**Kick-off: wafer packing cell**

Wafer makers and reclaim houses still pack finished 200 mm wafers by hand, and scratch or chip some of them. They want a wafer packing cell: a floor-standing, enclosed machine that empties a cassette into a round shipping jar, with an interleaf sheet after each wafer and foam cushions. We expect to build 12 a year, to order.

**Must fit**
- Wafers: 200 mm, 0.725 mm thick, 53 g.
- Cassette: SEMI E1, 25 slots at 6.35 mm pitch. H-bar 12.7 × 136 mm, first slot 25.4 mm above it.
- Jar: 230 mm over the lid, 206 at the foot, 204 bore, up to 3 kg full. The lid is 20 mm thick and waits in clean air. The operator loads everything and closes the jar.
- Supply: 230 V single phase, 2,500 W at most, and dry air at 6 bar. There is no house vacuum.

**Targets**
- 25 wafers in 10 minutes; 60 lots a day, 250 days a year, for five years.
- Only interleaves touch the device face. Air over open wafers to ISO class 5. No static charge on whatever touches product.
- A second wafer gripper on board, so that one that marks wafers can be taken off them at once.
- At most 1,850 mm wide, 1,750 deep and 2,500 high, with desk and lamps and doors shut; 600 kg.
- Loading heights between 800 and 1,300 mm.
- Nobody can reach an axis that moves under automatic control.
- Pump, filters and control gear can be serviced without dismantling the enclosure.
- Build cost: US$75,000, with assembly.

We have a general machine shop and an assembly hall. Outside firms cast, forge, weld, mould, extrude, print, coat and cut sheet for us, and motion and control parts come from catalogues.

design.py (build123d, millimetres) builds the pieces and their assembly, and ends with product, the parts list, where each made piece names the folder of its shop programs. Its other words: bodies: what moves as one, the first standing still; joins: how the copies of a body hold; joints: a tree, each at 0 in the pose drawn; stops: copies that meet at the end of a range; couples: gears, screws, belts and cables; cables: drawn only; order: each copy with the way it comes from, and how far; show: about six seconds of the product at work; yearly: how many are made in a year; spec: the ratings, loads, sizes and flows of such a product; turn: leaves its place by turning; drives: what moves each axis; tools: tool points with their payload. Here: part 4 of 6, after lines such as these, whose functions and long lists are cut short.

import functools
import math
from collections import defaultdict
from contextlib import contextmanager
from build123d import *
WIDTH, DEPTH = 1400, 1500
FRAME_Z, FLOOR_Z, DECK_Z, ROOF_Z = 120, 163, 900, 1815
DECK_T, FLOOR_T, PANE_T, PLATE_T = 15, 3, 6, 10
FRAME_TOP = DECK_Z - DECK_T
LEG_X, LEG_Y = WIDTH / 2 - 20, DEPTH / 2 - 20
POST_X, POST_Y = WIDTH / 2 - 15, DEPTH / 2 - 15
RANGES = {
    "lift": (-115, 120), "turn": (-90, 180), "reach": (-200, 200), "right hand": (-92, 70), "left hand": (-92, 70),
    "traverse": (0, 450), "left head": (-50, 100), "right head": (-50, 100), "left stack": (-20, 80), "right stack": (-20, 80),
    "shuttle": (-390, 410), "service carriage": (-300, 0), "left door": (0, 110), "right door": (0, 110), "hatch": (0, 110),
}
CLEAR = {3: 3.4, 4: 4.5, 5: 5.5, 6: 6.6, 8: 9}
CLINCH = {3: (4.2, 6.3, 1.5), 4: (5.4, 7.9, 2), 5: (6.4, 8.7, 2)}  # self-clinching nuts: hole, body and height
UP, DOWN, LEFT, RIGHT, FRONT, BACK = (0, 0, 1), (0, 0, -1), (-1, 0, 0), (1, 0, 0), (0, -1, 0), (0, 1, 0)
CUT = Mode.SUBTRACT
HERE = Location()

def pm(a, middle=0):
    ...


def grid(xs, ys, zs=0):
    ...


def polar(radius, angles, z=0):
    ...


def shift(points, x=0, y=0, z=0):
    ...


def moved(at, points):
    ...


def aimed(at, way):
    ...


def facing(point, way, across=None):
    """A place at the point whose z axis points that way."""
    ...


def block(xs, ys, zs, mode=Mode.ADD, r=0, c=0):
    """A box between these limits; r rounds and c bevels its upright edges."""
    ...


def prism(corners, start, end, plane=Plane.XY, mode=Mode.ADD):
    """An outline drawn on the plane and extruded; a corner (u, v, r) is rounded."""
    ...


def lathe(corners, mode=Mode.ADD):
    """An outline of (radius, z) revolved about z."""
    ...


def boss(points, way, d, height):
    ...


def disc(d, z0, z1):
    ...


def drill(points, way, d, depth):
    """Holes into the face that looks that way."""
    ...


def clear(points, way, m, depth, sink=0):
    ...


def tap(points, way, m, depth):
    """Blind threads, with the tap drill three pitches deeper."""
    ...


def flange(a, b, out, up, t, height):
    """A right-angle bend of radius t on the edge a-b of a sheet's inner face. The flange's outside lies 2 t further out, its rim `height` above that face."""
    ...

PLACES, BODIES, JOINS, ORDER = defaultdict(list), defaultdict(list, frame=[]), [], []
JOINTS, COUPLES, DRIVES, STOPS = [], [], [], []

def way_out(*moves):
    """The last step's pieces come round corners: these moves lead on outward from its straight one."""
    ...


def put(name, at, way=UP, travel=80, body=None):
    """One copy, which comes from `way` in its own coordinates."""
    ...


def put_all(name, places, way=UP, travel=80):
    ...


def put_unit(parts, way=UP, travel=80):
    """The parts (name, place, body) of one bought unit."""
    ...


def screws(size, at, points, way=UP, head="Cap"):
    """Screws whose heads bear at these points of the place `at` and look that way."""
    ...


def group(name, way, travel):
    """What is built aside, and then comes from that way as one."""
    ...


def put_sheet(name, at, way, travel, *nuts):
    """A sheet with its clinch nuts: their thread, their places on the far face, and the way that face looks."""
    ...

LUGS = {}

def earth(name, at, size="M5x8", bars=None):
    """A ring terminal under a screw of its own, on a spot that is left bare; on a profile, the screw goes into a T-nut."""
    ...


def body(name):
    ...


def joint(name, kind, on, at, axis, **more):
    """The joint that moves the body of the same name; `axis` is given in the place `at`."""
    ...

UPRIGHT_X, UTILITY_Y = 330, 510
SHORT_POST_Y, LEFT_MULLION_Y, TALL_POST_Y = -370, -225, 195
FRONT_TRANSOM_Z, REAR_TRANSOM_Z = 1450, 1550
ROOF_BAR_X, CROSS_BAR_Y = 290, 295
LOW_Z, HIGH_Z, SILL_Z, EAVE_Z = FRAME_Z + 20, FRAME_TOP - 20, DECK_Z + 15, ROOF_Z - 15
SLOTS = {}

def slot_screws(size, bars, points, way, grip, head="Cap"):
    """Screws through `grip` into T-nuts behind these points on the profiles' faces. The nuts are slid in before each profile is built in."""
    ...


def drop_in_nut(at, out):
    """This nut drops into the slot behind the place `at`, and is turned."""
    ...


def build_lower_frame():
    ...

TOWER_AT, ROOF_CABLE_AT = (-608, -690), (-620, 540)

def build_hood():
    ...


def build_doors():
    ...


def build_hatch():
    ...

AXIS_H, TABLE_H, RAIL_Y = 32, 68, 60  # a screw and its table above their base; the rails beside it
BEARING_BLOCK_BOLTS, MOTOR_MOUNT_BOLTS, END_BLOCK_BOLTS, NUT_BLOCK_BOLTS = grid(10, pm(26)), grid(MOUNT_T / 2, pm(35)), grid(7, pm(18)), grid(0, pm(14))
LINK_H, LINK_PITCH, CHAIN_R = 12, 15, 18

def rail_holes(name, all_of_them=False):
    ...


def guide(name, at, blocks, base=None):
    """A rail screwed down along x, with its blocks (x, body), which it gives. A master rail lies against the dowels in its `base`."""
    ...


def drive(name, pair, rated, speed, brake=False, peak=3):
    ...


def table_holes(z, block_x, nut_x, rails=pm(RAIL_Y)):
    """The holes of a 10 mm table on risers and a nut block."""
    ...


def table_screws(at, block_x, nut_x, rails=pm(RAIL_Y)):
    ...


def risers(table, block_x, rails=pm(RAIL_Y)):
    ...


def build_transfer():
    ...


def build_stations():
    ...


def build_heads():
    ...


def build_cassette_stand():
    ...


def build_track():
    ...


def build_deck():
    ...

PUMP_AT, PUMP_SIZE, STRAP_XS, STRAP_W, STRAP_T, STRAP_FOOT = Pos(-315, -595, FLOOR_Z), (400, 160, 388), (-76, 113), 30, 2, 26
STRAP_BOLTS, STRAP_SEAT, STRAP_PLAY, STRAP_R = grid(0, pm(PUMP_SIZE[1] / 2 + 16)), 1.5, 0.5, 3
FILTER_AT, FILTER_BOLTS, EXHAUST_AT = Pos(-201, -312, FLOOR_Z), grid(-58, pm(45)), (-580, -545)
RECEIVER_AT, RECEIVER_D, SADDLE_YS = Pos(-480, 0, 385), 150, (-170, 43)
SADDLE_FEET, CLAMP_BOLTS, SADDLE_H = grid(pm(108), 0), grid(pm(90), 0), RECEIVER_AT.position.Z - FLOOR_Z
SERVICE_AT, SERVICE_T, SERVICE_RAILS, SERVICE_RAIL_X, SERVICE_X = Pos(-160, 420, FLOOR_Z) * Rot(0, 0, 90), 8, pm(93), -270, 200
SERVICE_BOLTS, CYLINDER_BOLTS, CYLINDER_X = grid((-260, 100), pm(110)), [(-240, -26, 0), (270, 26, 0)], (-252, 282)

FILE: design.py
def make_exhaust_silencer():
    with BuildPart() as part:
        lathe([(5, -30), (11, -30), (11, 0), (15, 0), (15, 8), (10, 10), (10, 62), (5, 62)])
    return part.part


def make_receiver():
    r = RECEIVER_D / 2
    with BuildPart() as part:
        with BuildSketch():
            with Locations((0, 90)):
                Rectangle(r, 640, align=(Align.MIN, Align.CENTER))
            fillet(vertices().group_by(Axis.X)[-1], 45)
        revolve(axis=Axis.Y)
        boss([(0, -230, 0)], FRONT, 22, 15)
    return part.part


def make_receiver_saddle():
    low = -SADDLE_H
    with BuildPart() as part:
        prism([(-118, low), (118, low), (118, low + 12), (98, low + 12), (98, -1), (-98, -1), (-98, low + 12), (-118, low + 12)], -10, 10, Plane.XZ)
        drill([(0, 10, 0)], BACK, RECEIVER_D, 20)
        prism([(-72, low + 20, 12), (72, low + 20, 12), (72, -98, 12), (-72, -98, 12)], -10, 10, Plane.XZ, CUT)
        clear(shift(SADDLE_FEET, z=low), DOWN, 5, 12)
        tap(shift(CLAMP_BOLTS, z=-1), UP, 5, 13)
    return part.part


def make_receiver_clamp():
    with BuildPart() as part:
        prism([(-98, 1), (98, 1), (98, 20), (83, 20), (83, 45), (58, 70), (58, 84), (-58, 84), (-58, 70), (-83, 45), (-83, 20), (-98, 20)], -10, 10, Plane.XZ)
        drill([(0, 10, 0)], BACK, RECEIVER_D, 20)
        clear(shift(CLAMP_BOLTS, z=20), UP, 5, 19)
    return part.part


def make_service_base():
    with BuildPart() as part:
        block(pm(285), pm(135), (0, SERVICE_T), r=3)
        clear(SERVICE_BOLTS, DOWN, 5, SERVICE_T)
        drill([p for y in SERVICE_RAILS for p in shift(rail_holes("Service rail"), SERVICE_RAIL_X, y)], DOWN, 4, SERVICE_T)
        drill(CYLINDER_BOLTS, DOWN, 5, SERVICE_T)
    return part.part


def make_rodless_cylinder():
    x0, x1 = CYLINDER_X
    with BuildPart() as part:
        block((x0 + 24, x1 - 24), pm(34), (0, 48))
        for xs in ((x0, x0 + 24), (x1 - 24, x1)):
            block(xs, pm(36), (0, 50), c=2)
        for y in pm(20):
            block((x0 + 24, x1 - 24), pm(3, y), (45, 48), CUT)
        block((SERVICE_X + RANGES["service carriage"][0] - 40, SERVICE_X + 40), pm(6.05), (36, 48), CUT)
        block((SERVICE_X + RANGES["service carriage"][0] - 40, SERVICE_X + 40), pm(12.05), (27.95, 36.05), CUT)
        boss(grid(x0, pm(26), (9, 41)) + [(x0, 0, 28)], LEFT, 9, 3)
        clear(shift(CYLINDER_BOLTS, z=50), UP, 5, 50, 12)
    return part.part


def make_cylinder_slider():
    with BuildPart() as part:
        block(pm(40), pm(24), (48.05, TABLE_H))
        block(pm(40), pm(6), (36, 49))
        block(pm(40), pm(12), (28, 36))
        drill(shift(NUT_BLOCK_BOLTS, z=TABLE_H), UP, 5, 13)
    return part.part


def make_service_table():
    with BuildPart() as part:
        block(pm(70), pm(115), (0, PLATE_T), r=3)
        table_holes(PLATE_T, 0, 0, SERVICE_RAILS)
    return part.part


def build_lower_bay():
    base, name = SERVICE_AT * Pos(0, 0, SERVICE_T), "service carriage"
    table = base * Pos(SERVICE_X, 0, TABLE_H)
    with group("service rails", BACK, 640):
        put("Service base", SERVICE_AT)
        for y in SERVICE_RAILS:
            guide("Service rail", base * Pos(SERVICE_RAIL_X, y, 0), [(SERVICE_X - SERVICE_RAIL_X, name)])
        pair = put_unit([("Rodless cylinder", base, None), ("Cylinder slider", base * Pos(SERVICE_X, 0, 0), name)])
        screws("M5x45", base, shift(CYLINDER_BOLTS, z=38))
        with body(name):
            risers(table, 0, SERVICE_RAILS)
            put("Service table", table)
            table_screws(table, 0, 0, SERVICE_RAILS)
    screws("M5x16", SERVICE_AT, shift(SERVICE_BOLTS, z=SERVICE_T), UP, "Button")
    way_out((0, 0, 120), (0, 650, 0))
    joint(name, "slide", "frame", table, RIGHT)
    STOPS.extend({"joint": name, "at": end, "between": pair[::-1]} for end in RANGES[name])
    drive(name, pair, 400, 200, peak=1.2)  # 32 mm bore at 6 bar; it has air only while the key switch on the cabinet is held
    saddles = [RECEIVER_AT * Pos(0, y, 0) for y in SADDLE_YS]
    put("Receiver saddle", saddles[0], LEFT, 400)
    with group("receiver", UP, 100):
        tank = put("Receiver", RECEIVER_AT)
        put("Receiver saddle", saddles[1], DOWN, 90)
        JOINS.append([put("Receiver clamp", saddles[1], UP, 90), tank, "clamp"])
        screws("M5x30", saddles[1], shift(CLAMP_BOLTS, z=20))
    way_out((-400, 0, 0))
    for at in saddles:
        screws("M5x20", at, shift(SADDLE_FEET, z=12 - SADDLE_H))
    fit_in_panel("Exhaust silencer", Pos(*EXHAUST_AT, FLOOR_Z), FLOOR_T)
    put("Vacuum filter", FILTER_AT, FRONT, 560)
    screws("M5x10", FILTER_AT, shift(FILTER_BOLTS, z=3))
    with group("pump", FRONT, 300):
        put("Vacuum pump", PUMP_AT)
        put_all("Pump strap", [PUMP_AT * Pos(x, 0, 0) for x in STRAP_XS], UP, 420)
    for x in STRAP_XS:
        screws("M5x8", PUMP_AT, shift(STRAP_BOLTS, x, z=STRAP_T), UP, "Button")


# ================================================================ partition, valves and control cabinet
SHEET_T = 2
PARTITION_AT = facing((UPRIGHT_X + 15, 0, 0), RIGHT)  # x runs to the rear, y up
PARTITION_BOLTS, SPACER_BOLTS, CABINET_BOLTS = grid(pm(LEG_Y), (245, 360, 478)), grid(-328, pm(100, 370)), grid(670, (270, 670))
SPACER_L = 12
VALVES_AT = facing((UPRIGHT_X + 15 - SPACER_L - SHEET_T, -328, 370), LEFT, FRONT)
# The cabinet stands behind the partition; its x runs to the front, its y up, and its lid looks into the rear bay
CABINET_W, CABINET_H, CABINET_D, CABINET_FOOT = 500, 600, 200, 5
CABINET_AT = facing((UPRIGHT_X + 15, LEG_Y - 15 - CABINET_W / 2, FLOOR_Z + CABINET_FOOT + CABINET_H / 2), LEFT, FRONT)
CABINET_FEET, LID_BOLTS, LID_EARTH = grid(pm(200), -CABINET_H / 2 - CABINET_FOOT, (50, 140)), grid(pm(CABINET_W / 2 - 8), (-285, -100, 285), CABINET_D), (215, 255, CABINET_D - 6)
BACKPLATE_AT, BACKPLATE_BOLTS = CABINET_AT * Pos(0, 0, SPACER_L + 2 * SHEET_T), grid(pm(218), (-266, 97, 266)) + [(0, -266, 0), (45, 42, 0)]
CABINET_PARTS = {name: CABINET_AT * facing((-CABINET_W / 2, y, 172), LEFT) for name, y in (("Stop button", 250), ("Main switch", 185), ("Key switch", 125), ("Cord grip", 40))}
CABINET_FAN, CABINET_FAN_BOLTS = facing((CABINET_W / 2, -207, 90), RIGHT), grid(pm(52), pm(52))[::3]
ENTRY_HOLES, ENTRY_D, ENTRIES = grid(range(-189, 190, 18), CABINET_H / 2, (168, 184)), 10.2, []
# name: width, height, depth, places on the backplate or the valve plate
GEAR = {"Servo drive": (44, 150, 130, grid(range(-187, 90, 52), 184)), "Stepper drive": (30, 118, 76, grid(range(-195, -100, 40), -22)), "Stepper supply": (86, 110, 130, grid(-44, -22)),
        "Valve manifold": (130, 70, 55, grid(0, 42)), "Dump valve": (60, 40, 55, grid(0, -50)), "Fine filter": (34, 70, 55, grid(-51, -50))}
VALVES = ("Valve manifold", "Dump valve", "Fine filter")
DIN_RAILS = {"DIN rail": (Pos(0, -207, 0), 440), "Terminal rail": (Pos(114, -22, 0), 220)}
RAIL_GEAR = {"Breaker": (36, 85, 70, grid(-200, -207)), "Contactor": (45, 80, 85, grid((-158, -111), -207)), "Control supply": (63, 125, 115, grid(-55, -207)), "Safety relay": (45, 100, 110, grid(1, -207)),
             "Motion controller": (190, 100, 90, grid(121, -207)), "Fuse block": (30, 66, 60, grid(21, -22)), "Hand terminals": (44, 66, 60, grid(60, -22)),
             "CAN gateway": (24, 90, 75, grid(96, -22)), "Branch breaker": (40, 90, 100, grid(130, -22)), "Terminal row": (70, 60, 48, grid(187, -22))}
DUCT_YS, DUCT_L, DUCT_SLOTS, DUCT_BOLTS = (72, -116), 430, range(-200, 210, 15), grid(pm(180), 0)
BOARD_AT, BOARD_SIZE, BOARD_T, BOARD_BOLTS, BOARD_TERMINALS = Pos(155, 165, 10), (110, 80), 1.6, grid(pm(50), pm(35)), range(-38, 39, 19)
UTILITY_AT = facing((LEG_X - 20, (UTILITY_Y + LEG_Y) / 2, 0), LEFT, FRONT)
UTILITY_BOLTS, PANEL_HOLE, REGULATOR_AT = grid(pm((LEG_Y - UTILITY_Y) / 2), (250, 760)), 22.3, (-20, 255, 0)
BACKPLATE_EARTH = (140, 38, 0)
CLEATS, CLEAT_LOOP = [facing((-LEG_X, 20 - LEG_Y, z), BACK, UP) for z in (320, 640)], (13.5, 54)


def gear_bolts(name, z=0):
    return grid(0, pm(GEAR[name][1] / 2 + 6), z)


def gear_holes(names, z=0):
    return [q for name in names for p in GEAR[name][3] for q in shift(gear_bolts(name, z), p[0], p[1])]


def din_bolts(name, z=0):
    return grid(pm(DIN_RAILS[name][1] / 2 - 10), 0, z)


def backplate_nuts():
    rails = [p for name, (at, _) in DIN_RAILS.items() for p in moved(at, din_bolts(name))]
    ducts = [p for y in DUCT_YS for p in shift(DUCT_BOLTS, y=y)]
    return {3: moved(BOARD_AT, shift(BOARD_BOLTS, z=-10)), 4: gear_holes(name for name in GEAR if name not in VALVES) + rails + ducts, 5: [BACKPLATE_EARTH]}


def valve_plate_spacers():
    return moved(VALVES_AT.inverse() * PARTITION_AT, shift(SPACER_BOLTS, z=-SPACER_L - SHEET_T))


def cabinet_feet(z):
    return [(x, y, z) for x, y, _ in moved(CABINET_AT, CABINET_FEET)]


def cabinet_threads():
    """The cabinet's welded bosses: their mouths, the way they look, their thread and their height."""
    return [(CABINET_FEET, FRONT, 5, 12), (moved(CABINET_AT.inverse() * PARTITION_AT, CABINET_BOLTS), DOWN, 5, 9), (shift(BACKPLATE_BOLTS, z=SPACER_L + SHEET_T), UP, 5, SPACER_L),
            (LID_BOLTS, UP, 5, 12), (moved(CABINET_FAN, CABINET_FAN_BOLTS), RIGHT, 4, 9)]


def make_partition():
    with BuildPart() as part:
        prism([(-745, 167), (745, 167), (745, 843), (-155, 843), (-155, 636), (-385, 636), (-385, 534), (-745, 534)], 0, SHEET_T)
        block((-686, -608), (177, 278), (0, SHEET_T), CUT, r=2)
        clear(PARTITION_BOLTS + SPACER_BOLTS + CABINET_BOLTS, DOWN, 5, SHEET_T)
    return part.part


def make_hex_spacer():
    with BuildPart() as part:
        with BuildSketch():
            RegularPolygon(5, 6, major_radius=False)
            Circle(2.5, mode=CUT)
        extrude(amount=SPACER_L)
    return part.part


def make_backplate():
    with BuildPart() as part:
        block(pm(228), pm(276), (-SHEET_T, 0), r=3)
        clear(BACKPLATE_BOLTS, UP, 5, SHEET_T)
        for m, points in backplate_nuts().items():
            drill(points, UP, CLINCH[m][0], SHEET_T)
    return part.part


def make_valve_plate():
    with BuildPart() as part:
        block(pm(70), pm(115), (-SHEET_T, 0), r=3)
        clear(valve_plate_spacers(), UP, 5, SHEET_T)
        drill(gear_holes(VALVES), UP, CLINCH[4][0], SHEET_T)
    return part.part


def make_cabinet():
    """Each line leaves through a hole of its own in the gland plate on top."""
    w, h, t = CABINET_W / 2, CABINET_H / 2, SHEET_T
    with BuildPart() as part:
        block(pm(w), pm(h), (0, CABINET_D))
        block(pm(w - t), pm(h - t), (t, CABINET_D - t), CUT)
        block(pm(w - 16), pm(h - 16), (t, CABINET_D), CUT, r=5)
        block(pm(205), (h, h + 6), (155, 197))
        drill(shift(ENTRIES, y=6), BACK, ENTRY_D, 6 + t)
        for points, way, m, high in cabinet_threads():
            boss(points, tuple(-v for v in way), 12, high)
            drill(points, way, m, high)
        drill([tuple((CABINET_AT.inverse() * at).position) for at in CABINET_PARTS.values()], LEFT, PANEL_HOLE, t)
        with Locations(grid(w, range(-247, -160, 8), 90) + grid(-w, range(150, 270, 8), 90)):  # air comes in behind the fan and leaves at the rear
            Box(4 * t, 2.4, 80, mode=CUT)
    return part.part


def make_cabinet_lid():
    with BuildPart() as part:
        block(pm(CABINET_W / 2), pm(CABINET_H / 2), (CABINET_D, CABINET_D + SHEET_T), r=3)
        boss([LID_EARTH], UP, 12, 6)
        drill([LID_EARTH], DOWN, 5, 7)
        clear(LID_BOLTS, DOWN, 5, SHEET_T)
    return part.part


def make_cabinet_fan():
    with BuildPart() as part:
        block(pm(60), pm(60), (0, 32), r=6)
        drill([(0, 0, 0)], DOWN, 112, 26)
        with Locations(grid(range(-32, 33, 8), 0, 29)):
            Box(3, 80, 8, mode=CUT)
        clear(CABINET_FAN_BOLTS, DOWN, 4, 32)
    return part.part


def gear(name):
    """A unit with two lugs, and its sockets on the front."""
    w, h, d = GEAR[name][:3]
    with BuildPart() as part:
        block(pm(w / 2), pm(h / 2), (0, d), c=1)
        block(pm(9), pm(h / 2 + 12), (0, 2))
        for y in pm(h / 4):
            block(pm(w / 2 - 6), pm(h / 6, y), (d, d + 12))
        clear(gear_bolts(name), DOWN, 4, 2)
    return part.part


def rail_gear(name):
    """A unit whose foot snaps onto a 35 mm rail."""
    w, h, d = RAIL_GEAR[name][:3]
    with BuildPart() as part:
        block(pm(w / 2), pm(h / 2), (7.5, d * 0.75))
        block(pm(w / 2), pm(h / 4), (7.5, d))
        for s in (-1, 1):
            block(pm(w), sorted((17.5 * s, 21 * s)), (7.5, 24), CUT)
            prism([(y * s, z) for y, z in ((17.5, 24), (17.5, 6.5), (16.9, 6.5), (17.7, 4.5), (18.7, 4.5), (18.7, 24))], -w / 2, w / 2, Plane.YZ)
    return part.part


def make_servo_drive():
    return gear("Servo drive")


def make_stepper_drive():
    return gear("Stepper drive")


def make_valve_manifold():
    return gear("Valve manifold")


def make_dump_valve():
    return gear("Dump valve")


def make_fine_filter():
    return gear("Fine filter")


def make_stepper_supply():
    return gear("Stepper supply")


def make_breaker():
    return rail_gear("Breaker")


def make_contactor():
    return rail_gear("Contactor")


def make_control_supply():
    return rail_gear("Control supply")


def make_safety_relay():
    return rail_gear("Safety relay")


def make_motion_controller():
    return rail_gear("Motion controller")


def make_fuse_block():
    return rail_gear("Fuse block")


def make_hand_terminals():
    return rail_gear("Hand terminals")


def make_can_gateway():
    return rail_gear("CAN gateway")


def make_branch_breaker():
    return rail_gear("Branch breaker")


def make_terminal_row():
    return rail_gear("Terminal row")


def din_rail(name):
    half, length = [(12.5, 1), (12.5, 7.5), (17.5, 7.5), (17.5, 6.5), (13.5, 6.5), (13.5, 0)], DIN_RAILS[name][1]
    with BuildPart() as part:
        prism(half + [(-u, v) for u, v in half[::-1]], -length / 2, length / 2, Plane.YZ)
        clear(din_bolts(name), DOWN, 4, 1)
    return part.part


def make_din_rail():
    return din_rail("DIN rail")


def make_terminal_rail():
    return din_rail("Terminal rail")


def make_wiring_duct():
    with BuildPart() as part:
        block(pm(DUCT_L / 2), pm(17), (0, 40))
        block(pm(DUCT_L / 2), pm(15), (2, 40), CUT)
        with Locations(grid(DUCT_SLOTS, 0, 26)):
            Box(8, 40, 28, mode=CUT)
        clear(DUCT_BOLTS, DOWN, 4, 2)
    return part.part


def make_board_spacer():
    with BuildPart() as part:
        with BuildSketch(Plane.XY.offset(-10)):
            RegularPolygon(2.75, 6, major_radius=False)
        extrude(amount=10)
        disc(3, -15, -10)
        drill([(0, 0, 0)], UP, 3, 7)
    return part.part


def make_interface_board():
    with BuildPart() as part:
        block(pm(BOARD_SIZE[0] / 2), pm(BOARD_SIZE[1] / 2), (0, BOARD_T))
        drill(BOARD_BOLTS, DOWN, 3.2, BOARD_T)
    return part.part


def make_utility_panel():
    with BuildPart() as part:
        block(pm(125), (167, 843), (0, SHEET_T), r=2)
        clear(UTILITY_BOLTS, DOWN, 5, SHEET_T)
        drill([REGULATOR_AT], DOWN, PANEL_HOLE, SHEET_T)
    return part.part


def make_cord_grip():
    with BuildPart() as part:
        lathe([(5.5, -14), (11, -14), (11, 0), (15, 0), (15, 6), (13, 6), (13, 20), (9, 25), (5.5, 25)])
    return part.part


def make_cable_cleat():
    """A tie on a stand-off, round the pump's two leads."""
    y, z = CLEAT_LOOP
    with BuildPart() as part:
        block(pm(8), (-8, 14), (0, 3))
        block(pm(3), (y - 4, y), (0, z))
        boss([(-3, y, z)], RIGHT, 27, 6)
        drill([(3, y, z)], RIGHT, 24, 6)
        clear([(0, 0, 0)], DOWN, 5, 3)
    return part.part


def make_key_switch():
    with BuildPart() as part:
        lathe([(0, -40), (11, -40), (11, 0), (15, 0), (15, 10), (10, 12), (0, 12)])
        block(pm(1), pm(10), (12, 32))
    return part.part


def make_air_regulator():
    with BuildPart() as part:
        lathe([(4, -30), (11, -30), (11, 0), (15, 0), (15, 48), (12, 52), (12, 58), (4, 58)])
    return part.part


def make_main_switch():
    with BuildPart() as part:
        disc(22, -30, 0)
        block(pm(24), pm(24), (0, 6), r=4)
        block(pm(5), pm(20), (6, 24), r=3)
    return part.part


def make_stop_button():
    with BuildPart() as part:
        lathe([(0, -40), (11, -40), (11, 0), (15, 0), (15, 10), (9, 10), (9, 18), (20, 18), (20, 24), (15, 30), (0, 32)])
    return part.part


def make_ring_nut():
    with BuildPart() as part:
        with BuildSketch(Plane.XY.offset(-5)):
            RegularPolygon(13.5, 6, major_radius=False)
            Circle(11, mode=CUT)
        extrude(amount=5)
    return part.part


def grommet(hole):
    r = hole / 2
    with BuildPart() as part:
        lathe([(r - 1.5, -SHEET_T - 1.5), (r + 1, -SHEET_T - 1.5), (r + 1, -SHEET_T), (r, -SHEET_T), (r, 0), (r + 2, 0), (r + 2, 1.5), (r - 1.5, 1.5)])
    return part.part


def fit_in_panel(name, at, thick=SHEET_T):
    put(name, at, UP, 50)
    put("Ring nut", at * Pos(0, 0, -thick), DOWN, 45)


def fit_gear(names, at):
    for name in names:
        put_all(name, [at * Pos(p) for p in GEAR[name][3]])
    screws("M4x8", at, gear_holes(names, 2))


def build_cabinet():
    with group("cabinet", UP, 5):
        put("Cabinet", CABINET_AT)
        with group("control gear", LEFT, 220):
            put_sheet("Backplate", BACKPLATE_AT, UP, 20, *[(m, shift(points, z=-SHEET_T), DOWN) for m, points in backplate_nuts().items()])
            earth("backplate", BACKPLATE_AT * Pos(BACKPLATE_EARTH))
            fit_gear([name for name in GEAR if name not in VALVES], BACKPLATE_AT)
            rails = {}
            for name, (at, _) in DIN_RAILS.items():
                rails[at.position.Y] = put(name, BACKPLATE_AT * at)
                screws("M4x6", BACKPLATE_AT * at, din_bolts(name, 1), UP, "Button")
            for name, (*_, places) in RAIL_GEAR.items():
                JOINS.extend([put(name, BACKPLATE_AT * Pos(p), UP, 30), rails[p[1]], "snap"] for p in places)
            for y in DUCT_YS:
                put("Wiring duct", BACKPLATE_AT * Pos(0, y, 0))
                screws("M4x8", BACKPLATE_AT, shift(DUCT_BOLTS, y=y, z=2), UP, "Button")
            board = BACKPLATE_AT * BOARD_AT
            put_all("Board spacer", [board * Pos(p) for p in BOARD_BOLTS], UP, 20)
            put("Interface board", board)
            screws("M3x6", board, shift(BOARD_BOLTS, z=BOARD_T))
        screws("M5x10", BACKPLATE_AT, BACKPLATE_BOLTS)
        way_out((-200, 0, 0))
        for name, at in CABINET_PARTS.items():
            fit_in_panel(name, at)
            way_out((-60, 0, 0))
        put("Cabinet fan", CABINET_AT * CABINET_FAN, UP, 20)
        screws("M4x40", CABINET_AT * CABINET_FAN, shift(CABINET_FAN_BOLTS, z=32))
        with group("cabinet lid", LEFT, 30):
            put("Cabinet lid", CABINET_AT)
            earth("lid", CABINET_AT * facing(LID_EARTH, DOWN, FRONT))
        screws("M5x12", CABINET_AT, shift(LID_BOLTS, z=SHEET_T), UP, "Button")
    way_out((-35, 0, 0), (0, 600, 0))
    screws("M5x12", HERE, cabinet_feet(FLOOR_Z - FLOOR_T), DOWN)
    way_out((0, 0, -40))


def build_controls():
    build_cabinet()
    with group("partition and valves", RIGHT, 200):
        put_sheet("Valve plate", VALVES_AT, UP, 20, (4, shift(gear_holes(VALVES), z=-SHEET_T), DOWN))
        fit_gear(VALVES, VALVES_AT)
        put_all("Hex spacer", [PARTITION_AT * Pos(p) for p in shift(SPACER_BOLTS, z=-SPACER_L)], UP, 20)
        screws("M5x6", VALVES_AT, valve_plate_spacers())
        put("Partition", PARTITION_AT)
        screws("M5x8", PARTITION_AT, shift(SPACER_BOLTS, z=SHEET_T), UP, "Button")
    way_out((0, 1560, 0))
    slot_screws("M5x10", SLOTS, moved(PARTITION_AT, PARTITION_BOLTS), RIGHT, SHEET_T, "Button")
    screws("M5x10", PARTITION_AT, shift(CABINET_BOLTS, z=SHEET_T), UP, "Button")
    for point in UTILITY_BOLTS:
        drop_in_nut(UTILITY_AT * Pos(point), (0, 320, 0))
    with group("utilities", LEFT, 80):
        put("Utility panel", UTILITY_AT)
        fit_in_panel("Air regulator", UTILITY_AT * facing(REGULATOR_AT, DOWN))
    way_out((0, 320, 0))
    screws("M5x12", UTILITY_AT, shift(UTILITY_BOLTS, z=SHEET_T), UP, "Button")
    way_out((-40, 0, 0), (0, 320, 0))
    for at in CLEATS:
        drop_in_nut(at * Rot(0, 0, 90), (-60, 0, 0))
        put("Cable cleat", at, UP, 20)
        screws("M5x12", at, [(0, 0, 3)], UP, "Button")


# ================================================================ roof box, lights, tower and ioniser
ROOF_BOX_X, ROOF_BOX_Y, ROOF_BOX_H, LIP, LIP_SCREW = 275, 280, 240, 22, 12
WALL_SCREWS = grid(pm(ROOF_BOX_X - LIP_SCREW), 0, (60, 180))
LID_XS, LID_YS, FILTER_SCREWS, FAN_SCREWS = (-200, 0, 200), pm(170), grid(pm(ROOF_BOX_X - 16), pm(200)), grid(pm(259), pm(120))
ROOF_BOX_FEET = grid(pm(205), ROOF_BOX_Y - CROSS_BAR_Y)
LEDGE_L, LEDGE_W, LEDGE_BOLTS = 496, 26, grid((-200, 0, 200), 0, EAVE_Z - ROOF_Z)
FILTER_H, FAN_CABLE_AT, ROOF_EARTH = 70, (-40, 90), (0, -100, 120)
LIGHTS = {"Long light": (1200, [Pos(x, 60, 0) * Rot(0, 0, 90) for x in pm(ROOF_BAR_X)]), "Short light": (490, [Pos(0, -CROSS_BAR_Y, 0)])}
TOWER_BOLTS, TOWER_PLATE_BOLTS, TOWER_PLATE_T = grid(pm(29), 0), grid(pm(28), -POST_Y - TOWER_AT[1]), 4
IONISER_AT, IONISER_BOLTS = facing((15 - POST_X, -95, REAR_TRANSOM_Z), RIGHT), grid(pm(80), 0)


def side_nuts(earthed):
    t = SHEET_T
    ends = [(4, grid(LIP_SCREW, s * (ROOF_BOX_Y - 2 * t), (60, 180)), (0, -s, 0)) for s in (-1, 1)]
    return ends + [(4, grid(LIP_SCREW, LID_YS, ROOF_BOX_H - 2 * t), DOWN)] + [(5, [ROOF_EARTH], LEFT)] * earthed


def end_nuts():
    return [(4, grid(LID_XS, LIP_SCREW, ROOF_BOX_H - 2 * SHEET_T), DOWN)]


def clinch_holes(nuts):
    for m, points, face in nuts:
        drill(points, face, CLINCH[m][0], SHEET_T)


def roof_box_side(cable_hole):
    """x = 0 is its outside. With the right one off, filter and fan slide out along the two ledges."""
    t, y, top = SHEET_T, ROOF_BOX_Y - 3 * SHEET_T, ROOF_BOX_H - 3 * SHEET_T
    with BuildPart() as part:
        block((0, t), pm(y), (2 * t, top))
        for s in (-1, 1):
            flange((t, s * y, 3 * t), (t, s * y, top - t), (0, s, 0), RIGHT, t, LIP - t)
        flange((t, t - y, top), (t, y - t, top), UP, RIGHT, t, LIP - t)
        flange((t, t - y, 2 * t), (t, y - t, 2 * t), DOWN, RIGHT, t, LIP + t)
        clinch_holes(side_nuts(cable_hole))
        clear(grid(16, pm(200)), DOWN, 4, t)
        if cable_hole:
            drill([(0, *FAN_CABLE_AT)], LEFT, 16, t)
    return part.part


def make_roof_box_left():
    return roof_box_side(True)


def make_roof_box_right():
    return roof_box_side(False)

def roof_box_end(vents):
    """y = 0 is its outside."""
    t, top = SHEET_T, ROOF_BOX_H - 3 * SHEET_T
    with BuildPart() as part:
        block(pm(ROOF_BOX_X), (0, t), (2 * t, top))
        flange((25 - ROOF_BOX_X, t, top), (ROOF_BOX_X - 25, t, top), UP, BACK, t, LIP - t)
        flange((-ROOF_BOX_X, 0, 2 * t), (ROOF_BOX_X, 0, 2 * t), DOWN, FRONT, t, 24)
        clear(WALL_SCREWS, FRONT, 4, t)
        clear(ROOF_BOX_FEET, DOWN, 5, t)
        clinch_holes(end_nuts())
        if vents:
            with BuildSketch(Plane.XZ):  # air intake
                with Locations(grid((-160, 0, 160), range(110, 215, 16))):
                    SlotOverall(140, 9)
            extrude(amount=-t, mode=CUT)
    return part.part


def make_roof_box_front():
    return roof_box_end(False)


def make_roof_box_back():
    return roof_box_end(True)


def lid_screws(z):
    return grid(LID_XS, pm(ROOF_BOX_Y - LIP_SCREW), z) + grid(pm(ROOF_BOX_X - LIP_SCREW), LID_YS, z)


def make_roof_box_lid():
    with BuildPart() as part:
        block(pm(ROOF_BOX_X), pm(ROOF_BOX_Y), (-SHEET_T, 0), r=1)
        clear(lid_screws(0), UP, 4, SHEET_T)
    return part.part


def make_filter_ledge():
    """It carries the filter's front or rear edge, level with the side walls' flanges. y = 0 is the cross bar's inner face, z = 0 the roof"""
    t, h = SHEET_T, LEDGE_L / 2
    with BuildPart() as part:
        block(pm(h), (0, t), (-27, -t))
        flange((-h, t, -t), (h, t, -t), UP, BACK, t, LEDGE_W - t)
        clear(LEDGE_BOLTS, FRONT, 5, t)
    return part.part


def make_air_filter():
    with BuildPart() as part:
        block(pm(ROOF_BOX_X - 5), pm(ROOF_BOX_Y - 7), (0, FILTER_H))
        for zs in ((0, 4), (FILTER_H - 4, FILTER_H)):
            block(pm(ROOF_BOX_X - 27), pm(ROOF_BOX_Y - 27), zs, CUT)
        drill(FILTER_SCREWS, DOWN, 4, 12)
        drill(shift(FAN_SCREWS, z=FILTER_H), UP, 4, 12)
    return part.part


def make_fan():
    with BuildPart() as part:
        block(pm(ROOF_BOX_X - 5), pm(ROOF_BOX_Y - 7), (0, 2))
        lathe([(130, 2), (160, 2), (160, 85), (110, 100), (95, 100), (95, 85), (130, 80)])
        drill([(0, 0, 0)], DOWN, 260, 2)
        disc(90, 10, 80)
        for k in range(7):
            prism([p[:2] for p in moved(Rot(0, 0, k * 360 / 7), [(40, -1, 0), (135, 24, 0), (135, 26, 0), (40, 1, 0)])], 15, 75)
        clear(FAN_SCREWS, DOWN, 4, 2)
    return part.part


def light_bolts(name, z=0):
    return grid(pm(LIGHTS[name][0] / 2 + 8), 0, z)


def light(name):
    with BuildPart() as part:
        prism([(-8, 0), (-8, -18, 6), (8, -18, 6), (8, 0)], -LIGHTS[name][0] / 2, LIGHTS[name][0] / 2, Plane.YZ)
        block(pm(LIGHTS[name][0] / 2 + 15), pm(8), (-3, 0))
        clear(light_bolts(name), UP, 4, 3)
    return part.part


def make_long_light():
    return light("Long light")


def make_short_light():
    return light("Short light")


def make_tower_plate():
    with BuildPart() as part:
        block(pm(40), (-58, 30), (0, TOWER_PLATE_T), r=6)
        drill([(0, 0, 0)], DOWN, 16, TOWER_PLATE_T)
        drill(TOWER_BOLTS, DOWN, 4, TOWER_PLATE_T)
        clear(TOWER_PLATE_BOLTS, DOWN, 5, TOWER_PLATE_T)
    return part.part


def make_signal_tower():
    with BuildPart() as part:
        lathe([(0, 0), (23, 0), (23, 91), (21, 93), (8, 93), (8, 134), (22, 134), (22, 409), (20, 411), (0, 411)])
        block(pm(35), pm(8), (0, 3), r=5)
        clear(TOWER_BOLTS, DOWN, 4, 3)
    return part.part


def make_ioniser():
    with BuildPart() as part:
        block(pm(115), (8, 88), (0, 80), c=2)
        block(pm(95), (-10, 10), (0, 3))
        for d, length in ((20, 3), (13, 14)):  # the sockets of its lead and its air
            boss(grid(-115, (26, 66), 40), LEFT, d, length)
        clear(IONISER_BOLTS, DOWN, 4, 3)
    return part.part


def build_roof():
    roof = Pos(0, 0, ROOF_Z)
    fan, ends = roof * Pos(0, 0, SHEET_T + FILTER_H), [roof * Rot(0, 0, turn) * Pos(0, -ROOF_BOX_Y, 0) for turn in (0, 180)]
    for at in ends:
        put("Filter ledge", at, UP, 40)
        slot_screws("M5x10", SLOTS, moved(at, LEDGE_BOLTS), aimed(at, BACK), SHEET_T, "Button")
        way_out(tuple(40 * w for w in aimed(at, BACK)), (0, 0, 60))
    with group("roof box", UP, 40):
        put("Air filter", roof * Pos(0, 0, SHEET_T))
        put("Fan", fan)
        screws("M4x10", fan, shift(FAN_SCREWS, z=2))
        with group("earthed side", LEFT, 40):
            put_sheet("Roof box left", roof * Pos(-ROOF_BOX_X, 0, 0), LEFT, 40, *side_nuts(True))
            earth("roof", roof * Pos(SHEET_T - ROOF_BOX_X, 0, 0) * facing(ROOF_EARTH, RIGHT))
        put_sheet("Roof box right", roof * Rot(0, 0, 180) * Pos(-ROOF_BOX_X, 0, 0), LEFT, 40, *side_nuts(False))
        put("Grommet 16", roof * facing((-ROOF_BOX_X, *FAN_CABLE_AT), LEFT), UP, 10)
        screws("M4x10", roof, FILTER_SCREWS, DOWN, "Button")
        for name, at in zip(("Roof box front", "Roof box back"), ends):
            put_sheet(name, at, FRONT, 40, *end_nuts())
            screws("M4x6", at, WALL_SCREWS, FRONT, "Button")
        put("Roof box lid", roof * Pos(0, 0, ROOF_BOX_H))
        screws("M4x8", roof, lid_screws(ROOF_BOX_H), UP, "Button")
    slot_screws("M5x10", SLOTS, [p for at in ends for p in moved(at, ROOF_BOX_FEET)], UP, SHEET_T, "Button")
    for name, (_, places) in LIGHTS.items():
        for at in places:
            at = Pos(0, 0, EAVE_Z - 15) * at
            put(name, at, DOWN, 60)
            way_out((0, -DEPTH, 0))
            slot_screws("M4x10", SLOTS, moved(at, light_bolts(name)), DOWN, 3, "Button")
            way_out((0, 0, -40), (0, -DEPTH, 0))
    put("Ioniser", IONISER_AT, UP, 30)
    way_out((0, -820, 0))
    slot_screws("M4x10", SLOTS, moved(IONISER_AT, IONISER_BOLTS), RIGHT, 3, "Button")
    way_out((0, -820, 0))
    tower = Pos(*TOWER_AT, ROOF_Z)
    put("Tower plate", tower)
    slot_screws("M5x12", SLOTS, moved(tower, TOWER_PLATE_BOLTS), UP, TOWER_PLATE_T, "Button")
    put("Signal tower", tower * Pos(0, 0, TOWER_PLATE_T))
    screws("M4x8", tower, shift(TOWER_BOLTS, z=TOWER_PLATE_T + 3), UP, "Button")


# ================================================================ operator station
DESK_AT, DESK_D, DESK_L, DESK_H = Pos(-WIDTH / 2, -523, DECK_Z), 78, 452, 222
DESK_BOLTS = grid(0, (-POST_Y - DESK_AT.position.Y, SHORT_POST_Y - DESK_AT.position.Y), (55, 190))
COVER_BOLTS, TOP_BOLTS = grid(-52, (-180, 0, 180)), grid(-16, (-180, 0, 180), DESK_H)
SHELF_SCREWS, PC_BOLTS = grid(-DESK_D, range(-180, 181, 90), 19), grid(-SHEET_T, (-140, 100), 110)
SHELF_TOP, STOP_BUTTONS = 34, grid(-DESK_D, pm(170), 160)
DESK_CABLE_HOLES = [((-22, 90, SHEET_T), DOWN), ((-39, DESK_L / 2, 180), BACK)]
SOCKET_AT, SOCKET_BOLTS = facing((-39, -DESK_L / 2, 150), FRONT), grid(0, pm(49))
SCREEN_TILT, SCREEN_X, SCREEN_Y, SCREEN_SIZE = 10, -112, -260, (450, 295)
ARM_AT, ARM_T, VESA = Pos(-WIDTH / 2, LEFT_MULLION_Y - 25, 1425), 5, grid(pm(50), pm(50))  # VESA 100
SCREEN_AT = Pos(SCREEN_X, SCREEN_Y, 0) * Rot(0, SCREEN_TILT, 0) * facing((0, 0, 0), LEFT, FRONT)  # its back; the glass looks to the operator
ARM_FEET = grid(0, 25, pm(45))


def desk_nuts():
    t = SHEET_T
    return [(4, shift(PC_BOLTS, t), RIGHT), (4, shift(COVER_BOLTS, z=2 * t), UP), (4, shift(TOP_BOLTS, z=-2 * t), DOWN), (3, moved(SOCKET_AT, shift(SOCKET_BOLTS, z=-t)), BACK)]


def make_operator_box():
    t, y = SHEET_T, DESK_L / 2 - 2 * SHEET_T
    with BuildPart() as part:
        block((-t, 0), pm(y), (3 * t, DESK_H - 3 * t))
        for s in (-1, 1):
            flange((-t, s * y, 4 * t + 0.5), (-t, s * y, DESK_H - 4 * t - 0.5), (0, s, 0), LEFT, t, DESK_D - 2 * t - 0.5)
        flange((-t, t - y, 3 * t), (-t, y - t, 3 * t), DOWN, LEFT, t, DESK_D - 4 * t)
        flange((-t, t - y, DESK_H - 3 * t), (-t, y - t, DESK_H - 3 * t), UP, LEFT, t, LIP)
        clear(DESK_BOLTS, RIGHT, 5, t)
        clinch_holes(desk_nuts())
        drill(moved(SOCKET_AT, [(0, 0, 0)]), FRONT, 36, t)
        for point, way in DESK_CABLE_HOLES:
            drill([point], way, 20, t)
    return part.part


def make_operator_cover():
    t, x, y = SHEET_T, SHEET_T - DESK_D, DESK_L / 2
    with BuildPart() as part:
        block((-DESK_D, x), pm(y), (2 * t, DESK_H - 2 * t))
        flange((x, -y, DESK_H - 2 * t), (x, y, DESK_H - 2 * t), UP, RIGHT, t, -x)
        flange((x, -y, 2 * t), (x, y, 2 * t), DOWN, RIGHT, t, 36)
        clear(COVER_BOLTS, DOWN, 4, t)
        clear(TOP_BOLTS, UP, 4, t)
        clear(SHELF_SCREWS, LEFT, 5, t)
        drill(STOP_BUTTONS, LEFT, PANEL_HOLE, t)
    return part.part


def make_keyboard_shelf():
    x, ys = -DESK_D - 6, (-215, 260)
    with BuildPart() as part:
        block((-258, x), ys, (SHELF_TOP - 3, SHELF_TOP))
        flange((x, ys[0], SHELF_TOP - 3), (x, ys[1], SHELF_TOP - 3), RIGHT, DOWN, 3, SHELF_TOP - 3)
        clear(SHELF_SCREWS, RIGHT, 5, 3)
    return part.part


def make_panel_pc():
    with BuildPart() as part:
        block((-50, -SHEET_T), (-130, 90), (40, 180))
        block((-2 * SHEET_T, -SHEET_T), (-148, 108), (95, 125))
        clear(PC_BOLTS, RIGHT, 4, SHEET_T)
    return part.part


def make_socket_panel():
    with BuildPart() as part:
        block(pm(29), pm(56), (0, 6), r=10)
        drill(SOCKET_BOLTS, DOWN, CLEAR[3], 6)
        block(pm(10), (10, 30), (1, 6), CUT)
    return part.part


def make_socket_plugs():
    with BuildPart() as part:
        block(pm(22), (0, 40), (6, 44), c=5)
        block((-22, -6), (-62, 4), (20, 40), c=2)
        block((6, 22), (-58, -26), (6, 24), c=2)
        block((8, 20), (-100, -56), (9, 22), c=2)
        block((10, 18), (-30, 4), (6, 9))
        block(pm(10), (10, 30), (1, 6))
    return part.part


def make_keyboard():
    with BuildPart() as part:
        block(pm(62), pm(175), (0, 10), r=4)
        with Locations(grid(range(-44, 45, 22), range(-154, 155, 22), 10)):
            Box(17, 17, 4, align=(Align.CENTER, Align.CENTER, Align.MIN))
    return part.part


def make_mouse():
    with BuildPart() as part:
        block(pm(45), pm(28), (0, 34), r=24)
        fillet(part.edges().group_by(Axis.Z)[-1], 22)
    return part.part


def make_screen_case():
    w, h = SCREEN_SIZE
    with BuildPart() as part:
        block(pm(w / 2), pm(h / 2), (0, 26), r=4)
        block(pm(w / 2 - 12), (14 - h / 2, h / 2 - 10), (24, 26), CUT)
        drill(VESA, DOWN, 4, 10)
    return part.part


def make_screen_bezel():
    w, h = SCREEN_SIZE
    with BuildPart() as part:
        block(pm(w / 2 - 12), (14 - h / 2, h / 2 - 10), (24, 26))
        block(pm(w / 2 - 45), (48 - h / 2, h / 2 - 42), (24, 26), CUT)
    return part.part


def make_screen_glass():
    w, h = SCREEN_SIZE
    with BuildPart() as part:
        block(pm(w / 2 - 45), (48 - h / 2, h / 2 - 42), (24, 26))
    return part.part


def make_screen_arm():
    t = ARM_T
    low, high = moved(SCREEN_AT, grid(SCREEN_Y, pm(65), -2 * t))
    with BuildPart() as part:
        prism([(-2 * t, -65), (-2 * t, 65), high[::2], low[::2]], -t, 0, Plane.XZ)
        flange(low, high, aimed(SCREEN_AT, UP), FRONT, t, 65 - SCREEN_Y)
        flange((-2 * t, t, -65), (-2 * t, t, 65), RIGHT, BACK, t, 34)
        clear(moved(SCREEN_AT, shift(VESA, z=1)), aimed(SCREEN_AT, UP), 4, t + 2)
        clear(ARM_FEET, RIGHT, 6, t)
    return part.part


def build_operator_station():
    put_sheet("Operator box", DESK_AT, LEFT, 30, *desk_nuts())
    slot_screws("M5x10", SLOTS, moved(DESK_AT, DESK_BOLTS), LEFT, SHEET_T, "Button")
    for point, way in DESK_CABLE_HOLES:
        put("Grommet 20", DESK_AT * facing(point, way), UP, 10)
    put("Panel PC", DESK_AT, LEFT, 100)
    screws("M4x8", DESK_AT, shift(PC_BOLTS, -SHEET_T), LEFT)
    socket = DESK_AT * SOCKET_AT
    JOINS.append([*put_unit([("Socket panel", socket, None), ("Socket plugs", socket, None)], UP, 20), "press"])  # the plugs are latched
    screws("M3x10", socket, shift(SOCKET_BOLTS, z=6), UP, "Button")
    with group("operator cover", LEFT, 100):
        put("Operator cover", DESK_AT)
        for point in STOP_BUTTONS:
            fit_in_panel("Stop button", DESK_AT * facing(point, LEFT))
        shelf = put("Keyboard shelf", DESK_AT, LEFT, 20)
        screws("M5x12", DESK_AT, shift(SHELF_SCREWS, -3), LEFT, "Button")
        put_all("Hex nut M5", [DESK_AT * facing(p, RIGHT) for p in shift(SHELF_SCREWS, SHEET_T)], UP, 15)
    screws("M4x8", DESK_AT, COVER_BOLTS, DOWN, "Button")
    screws("M4x8", DESK_AT, TOP_BOLTS, UP, "Button")
    for name, x, y in (("Keyboard", -172, 50), ("Mouse", -130, -165)):
        JOINS.append([put(name, DESK_AT * Pos(x, y, SHELF_TOP), UP, 20), shelf, "rests"])
    screen = ARM_AT * SCREEN_AT
    with group("screen", LEFT, 30):
        put("Screen arm", ARM_AT)
        put_unit([(name, screen, None) for name in ("Screen case", "Screen bezel", "Screen glass")], UP, 20)
        screws("M4x12", screen, shift(VESA, z=-ARM_T), DOWN)
    slot_screws("M6x12", SLOTS, moved(ARM_AT, ARM_FEET), LEFT, ARM_T, "Button")


for build in (build_lower_frame, build_lower_bay, build_controls, build_deck, build_track, build_transfer, build_stations, build_heads, build_cassette_stand,
              build_hood, build_hatch, build_roof, build_operator_station, build_doors):
    build()


# ================================================================ cables, tubes and hoses
# Most of the ties that hold the lines to the profiles every 200 mm are left out
CABLES = []
LEAD, PALE_LEAD, EARTH, TUBE, HOSE = "black rubber", "#c9c9c9 plastic", "#9db52a plastic", "#39477a plastic", "#222224 plastic"
BOND_D = 2  # the high-flex wire that earths a head's disc
TRUNK_Z, CHANNEL_X = FRAME_TOP - 48, 230  # under the deck's bearers; between the transfer's housing and the partition


def cable(d, finish, *way, bend=0):
    """A cable over these corners, each rounded to `bend` or a little over three diameters. A name among them is the body that carries the corners after it, a number their bend."""
    owner, corners, through = "frame", [], []
    for item in way:
        if isinstance(item, str):
            owner = item
        elif isinstance(item, int):
            bend = item
        else:
            corners.append((owner, Vector(item), max(bend, 3.4 * d)))
    runs = [b[1] - a[1] for a, b in zip(corners, corners[1:])]
    setbacks = [0] + [r * math.tan(math.radians(a.get_angle(b)) / 2) for a, b, (*_, r) in zip(runs, runs[1:], corners[1:])] + [0]
    for k, run in enumerate(runs):
        share = min(1, run.length / (setbacks[k] + setbacks[k + 1] + 1e-9))
        heading = run.normalized()
        ends = [(corners[k][0], corners[k][1] + heading * setbacks[k] * share), (corners[k + 1][0], corners[k + 1][1] - heading * setbacks[k + 1] * share)]
        through += [[name, [round(v, 1) for v in point], [round(v, 3) for v in heading]] for name, point in ends[:1 if share < 1 else 2]]
    CABLES.append({"d": d, "finish": finish, "through": through})


def face_of(name, k=0, along=0, upper=True):
    """A socket on the front of a unit, in the coordinates of its plate."""
    _, high, deep, places = {**GEAR, **RAIL_GEAR}[name]
    u, v, _ = places[k]
    return (u + along, v + high / (4 if upper else -4), deep + 12) if name in GEAR else (u + along, v, deep)


def port(name, along=0, upper=True):
    """A port of a valve, and a corner before it."""
    u, v, w = face_of(name, 0, along, upper)
    return moved(VALVES_AT, [(u, v, w), (u, v, w + 38)])


def socket(name, k=0, along=0):
    """From the front of a unit in the cabinet, up behind the lid and out through the nearest free hole of the gland plate."""
    u, v, w = moved(CABINET_AT.inverse() * BACKPLATE_AT, [face_of(name, k, along)])[0]
    x, top, z = hole = min((p for p in ENTRY_HOLES if p not in ENTRIES), key=lambda p: abs(p[0] - u) + (20 if name == "Servo drive" else -1) * (p[2] < 176))
    ENTRIES.append(hole)
    return moved(CABINET_AT, [(u, v, w), (u, v, z), (x, max(v + 30, top - 60), z), (x, top + 6, z)])


def trunk(start, lane, to, via_x=None):
    """From a socket up to a lane under the deck, across, and along to the point below `to`."""
    (x, y, _), z = start[-1], TRUNK_Z - 3 * lane
    way = [(x, y, z), (to[0], y, z)] if via_x is None else [(x, y, z), (via_x, y, z), (via_x, to[1], z)]
    return [*start[:-1], *way, (*to, z)]


def riser(along, lane, to):
    """From a port of the manifold up to a lane under the deck, along, and across to the point below `to`."""
    start, z = port("Valve manifold", along), TRUNK_Z - 3 * lane
    x, y, _ = start[1]
    return [*start, (x, y, z), (x, to[1], z), (*to, z)]


def through_chain(at, sizes, y):
    """The corners of a line that lies y beside the middle of a cable chain."""
    lower, upper, radius, _ = sizes
    low, high = LINK_H / 2, LINK_H / 2 + 2 * radius
    far = radius / math.cos(math.pi / 8)
    bow = [(x, y, low + radius + z) for x, z, _ in polar(far, (-67.5, -22.5, 22.5, 67.5))]
    return moved(at, [(-lower - 30, y, low + 2.5), (-lower, y, low + 1), (-lower + 30, y, low), *bow, (-upper, y, high)])


def wire_backplate():
    """Each wire leaves its terminal for the nearest slot of a duct; wires pass from duct to duct beside the stepper supply."""
    def terminal(name, k=0, along=0, duct=1):
        _, high, _, places = {**GEAR, **RAIL_GEAR}[name]
        u, v, _ = places[k]
        return min(DUCT_SLOTS, key=lambda slot: abs(slot - u - along)), v + math.copysign(high / 2, DUCT_YS[duct] - v), DUCT_YS[duct]

    def on_board(k):
        u, v, _ = moved(BOARD_AT, [(BOARD_TERMINALS[k], 2 - BOARD_SIZE[1] / 2, 0)])[0]
        return u, v, DUCT_YS[0]

    servos, steppers = [terminal("Servo drive", k, 14, 0) for k in range(6)], [terminal("Stepper drive", k) for k in range(3)]
    breaker, controller, gateway = terminal("Breaker"), terminal("Motion controller", along=40), terminal("CAN gateway")
    first, second, coils = terminal("Contactor", 0, 10), terminal("Contactor", 1, 10), [terminal("Contactor", k, -10) for k in range(2)]
    at_once, delayed = terminal("Safety relay", along=10), terminal("Safety relay", along=-5)
    fuses, branches, hands = terminal("Fuse block", along=4), terminal("Branch breaker"), [terminal("Hand terminals", along=u) for u in (-5, 10)]
    mains = [(breaker, first), (first, second), (breaker, terminal("Control supply", along=-15)), (breaker, terminal("Terminal row")), (second, terminal("Stepper supply", along=-20)),
             *[(second, servo) for servo in servos]]
    rail_48 = [(terminal("Stepper supply", along=24), terminal("Fuse block", along=-11)), *[(fuses, stepper) for stepper in steppers], (fuses, delayed), (delayed, hands[0])]
    rail_24 = [(terminal("Control supply", along=15), terminal("Branch breaker", along=-15)), *[(branches, load) for load in (at_once, controller, gateway, hands[1])]]
    bus = [(controller, servos[1]), (controller, steppers[0]), (controller, gateway), (gateway, hands[1])]
    stop = [(at_once, on_board(0)), (at_once, controller), (at_once, servos[5]), (at_once, steppers[2]), (delayed, servos[0]), (delayed, steppers[0]), *[(delayed, coil) for coil in coils]]
    brakes = [(controller, on_board(1)), (on_board(2), servos[5]), (on_board(3), servos[1]), (on_board(4), servos[0])]
    for k, ((u0, v0, duct0), (u1, v1, duct1)) in enumerate(mains + rail_48 + rail_24 + bus + stop + brakes):
        w, lane, gap = 16 + 4 * (k % 5) * (on_board(0)[1] not in (v0, v1)), 3 * (k // 5 - 3.5), DUCT_SLOTS[7]
        slot0, slot1 = (min(DUCT_SLOTS, key=lambda slot: abs(slot - u)) for u in (u0, u1))
        across = [(gap, duct0 + lane), (gap, duct1 + lane)] * (duct0 != duct1)
        way = [(u0, v0), *[(slot0, duct0 + 25)] * (slot0 != u0), (slot0, duct0 + lane), *across, (slot1, duct1 + lane), *[(slot1, duct1 + 25)] * (slot1 != u1), (u1, v1)]
        cable(3, LEAD, *moved(BACKPLATE_AT, [(*p, w) for n, p in enumerate(way) if n == 0 or p != way[n - 1]]))
    for name in ("Servo drive", "Stepper drive"):  # bus, quick stop and torque-off go on from drive to drive
        for k in range(len(GEAR[name][3]) - 1):
            a, b = moved(BACKPLATE_AT, [face_of(name, k, 5, False), face_of(name, k + 1, -5, False)])
            cable(3, PALE_LEAD, a, *shift([a, b], -11), b)
    for d, name, depth, to, along in ((9, "Main switch", 30, "Breaker", 8), (4, "Stop button", 40, "Safety relay", -15), (4, "Key switch", 40, "Safety relay", 15)):
        u, v, w = moved(CABINET_AT.inverse() * BACKPLATE_AT, [face_of(to, 0, along)])[0]
        back, corner = moved(CABINET_PARTS[name], [(0, 0, -depth), (0, 0, -depth - 28)])
        cable(d, LEAD, back, corner, *moved(CABINET_AT, [(-185, -60, 174), (u, v, 174), (u, v, w)]))


def wire_earth():
    """From the terminal row to the lugs on backplate, lid, frame, deck and hood. The fan's lead brings earth to the roof box."""
    lug = {name: moved(at, [(40, 0, 2.5), (18, 0, 2.5)]) for name, at in LUGS.items()}
    u, v, w = face_of("Terminal row")
    cable(4, EARTH, *moved(BACKPLATE_AT, [(u + 15, v + 30, 20), (u + 15, BACKPLATE_EARTH[1], 20)]), *lug["backplate"])
    cable(4, EARTH, *moved(BACKPLATE_AT, [(u + 30, v, w), (u + 30, v, 170)]), *lug["lid"])
    for k, name in enumerate(("deck", "frame")):
        x, y, _ = lug[name][0]
        cable(4, EARTH, *trunk(socket("Terminal row", along=-30 + 12 * k), 2, (x, y - 25)), *lug[name])
    cable(4, EARTH, *trunk(socket("Terminal row", along=-6), 5, (-643, 692)), (-643, 692, SILL_Z), *lug["hood"])
    cable(4, EARTH, (-160, -12, ROOF_Z + 120), (-230, -12, ROOF_Z + 120), *lug["roof"])


def wire_services():
    over = FRAME_TOP - 22  # over the partition
    x, y, z = CABINET_PARTS["Cord grip"].position
    cable(11, LEAD, (x, 950, 6), (x, y + 70, 6), (x, y + 70, z), (x, y - 75, z), (x, y - 75, z + 105), *moved(CABINET_PARTS["Main switch"], [(0, 0, -30)]), bend=40)
    inlet = port("Fine filter", -6)
    cable(8, TUBE, (630, 640, 255), (600, 640, 255), (600, 665, 320), (648, 665, 420), (648, 665, 825), (560, 665, 825), (480, 665, over), (260, 665, over), (260, 620, 795), (260, -180, 795),
          (inlet[1][0], -215, 500), (inlet[1][0], -215, inlet[1][2]), *inlet[::-1])
    cable(6, TUBE, *port("Fine filter", -6, False), *port("Dump valve", -15)[::-1])
    cable(8, TUBE, *port("Dump valve", 15), *port("Valve manifold", 52, False)[::-1])
    for k, (name, start) in enumerate((("Valve manifold", socket("Motion controller", along=80)), ("Dump valve", socket("Safety relay", along=10)))):
        end = port(name, -28 + 18 * k, False)
        cable(5, LEAD, *trunk(start, 8 + k, (end[1][0] - 8 * k, -235)), (end[1][0] - 8 * k, -235, end[1][2]), *end[::-1])
    fan = moved(CABINET_AT * CABINET_FAN, [(60, 0, 16)])[0]
    cable(4, LEAD, *trunk(socket("Branch breaker", along=15), 10, fan[:2]), fan)
    for k, y in enumerate((180, 692)):
        start, x, z = port("Valve manifold", 10 * k, False), 40 + 8 * k, 185 + 8 * k
        lane = start[1][0] - 30
        cable(6, TUBE, *start, (lane, start[1][1], z), (lane, 130, z), (x, 130, z), (x, y, z), (-10, y, 205), (-124, y, 205))
    # the pump's supply and signal leads run down the front left leg
    cable(10, LEAD, *trunk(socket("Contactor", 1), 0, (-560, -660)), 90, (-672, -660, 760), (-672, -660, 212), (-527, -660, 212))
    cable(10, LEAD, *trunk(socket("Motion controller", along=-90), 2, (-540, -652)), 80, (-661, -652, 750), (-661, -652, 223), (-527, -652, 223))
    cable(14, "#77797b plastic", (-527, -545, 353), (*EXHAUST_AT, 345), (*EXHAUST_AT, FLOOR_Z + 62))
    cable(14, HOSE, (-527, -550, 433), (-590, -550, 433), (-590, -400, 400), (-480, -330, 385), (-480, -245, 385))
    cable(14, HOSE, (-122, -257, 281), (-30, -257, 290), (-50, -420, 245), (-165, -420, 238), (-165, -503, 238), bend=55)
    for k, rise in enumerate(([(-179, -317, 393), (-179, -317, 440), (-150, -317, 540), (-330, -317, 665)], [(-122, -257, 259), 45, (-65, -240, 259), (-75, -235, 345), 110, (-130, -257, 455), (-370, -257, 625)])):
        y, z = -125 - 18 * k, -18 * k
        cable(14, HOSE, *rise, (-440, y - 90, 800), (-470, y, 700 + z), (-280, y, 590 + z), (-165 + 2 * z, y, 680 + z), 48, (-160 + 2 * z, y, 795), (-55 + 2 * z, y, 795), 110, (-25 + 2 * z, y, 500 + z), (150, y, 500 + z),
              *port("Valve manifold", -50 + 18 * k)[::-1], bend=110)
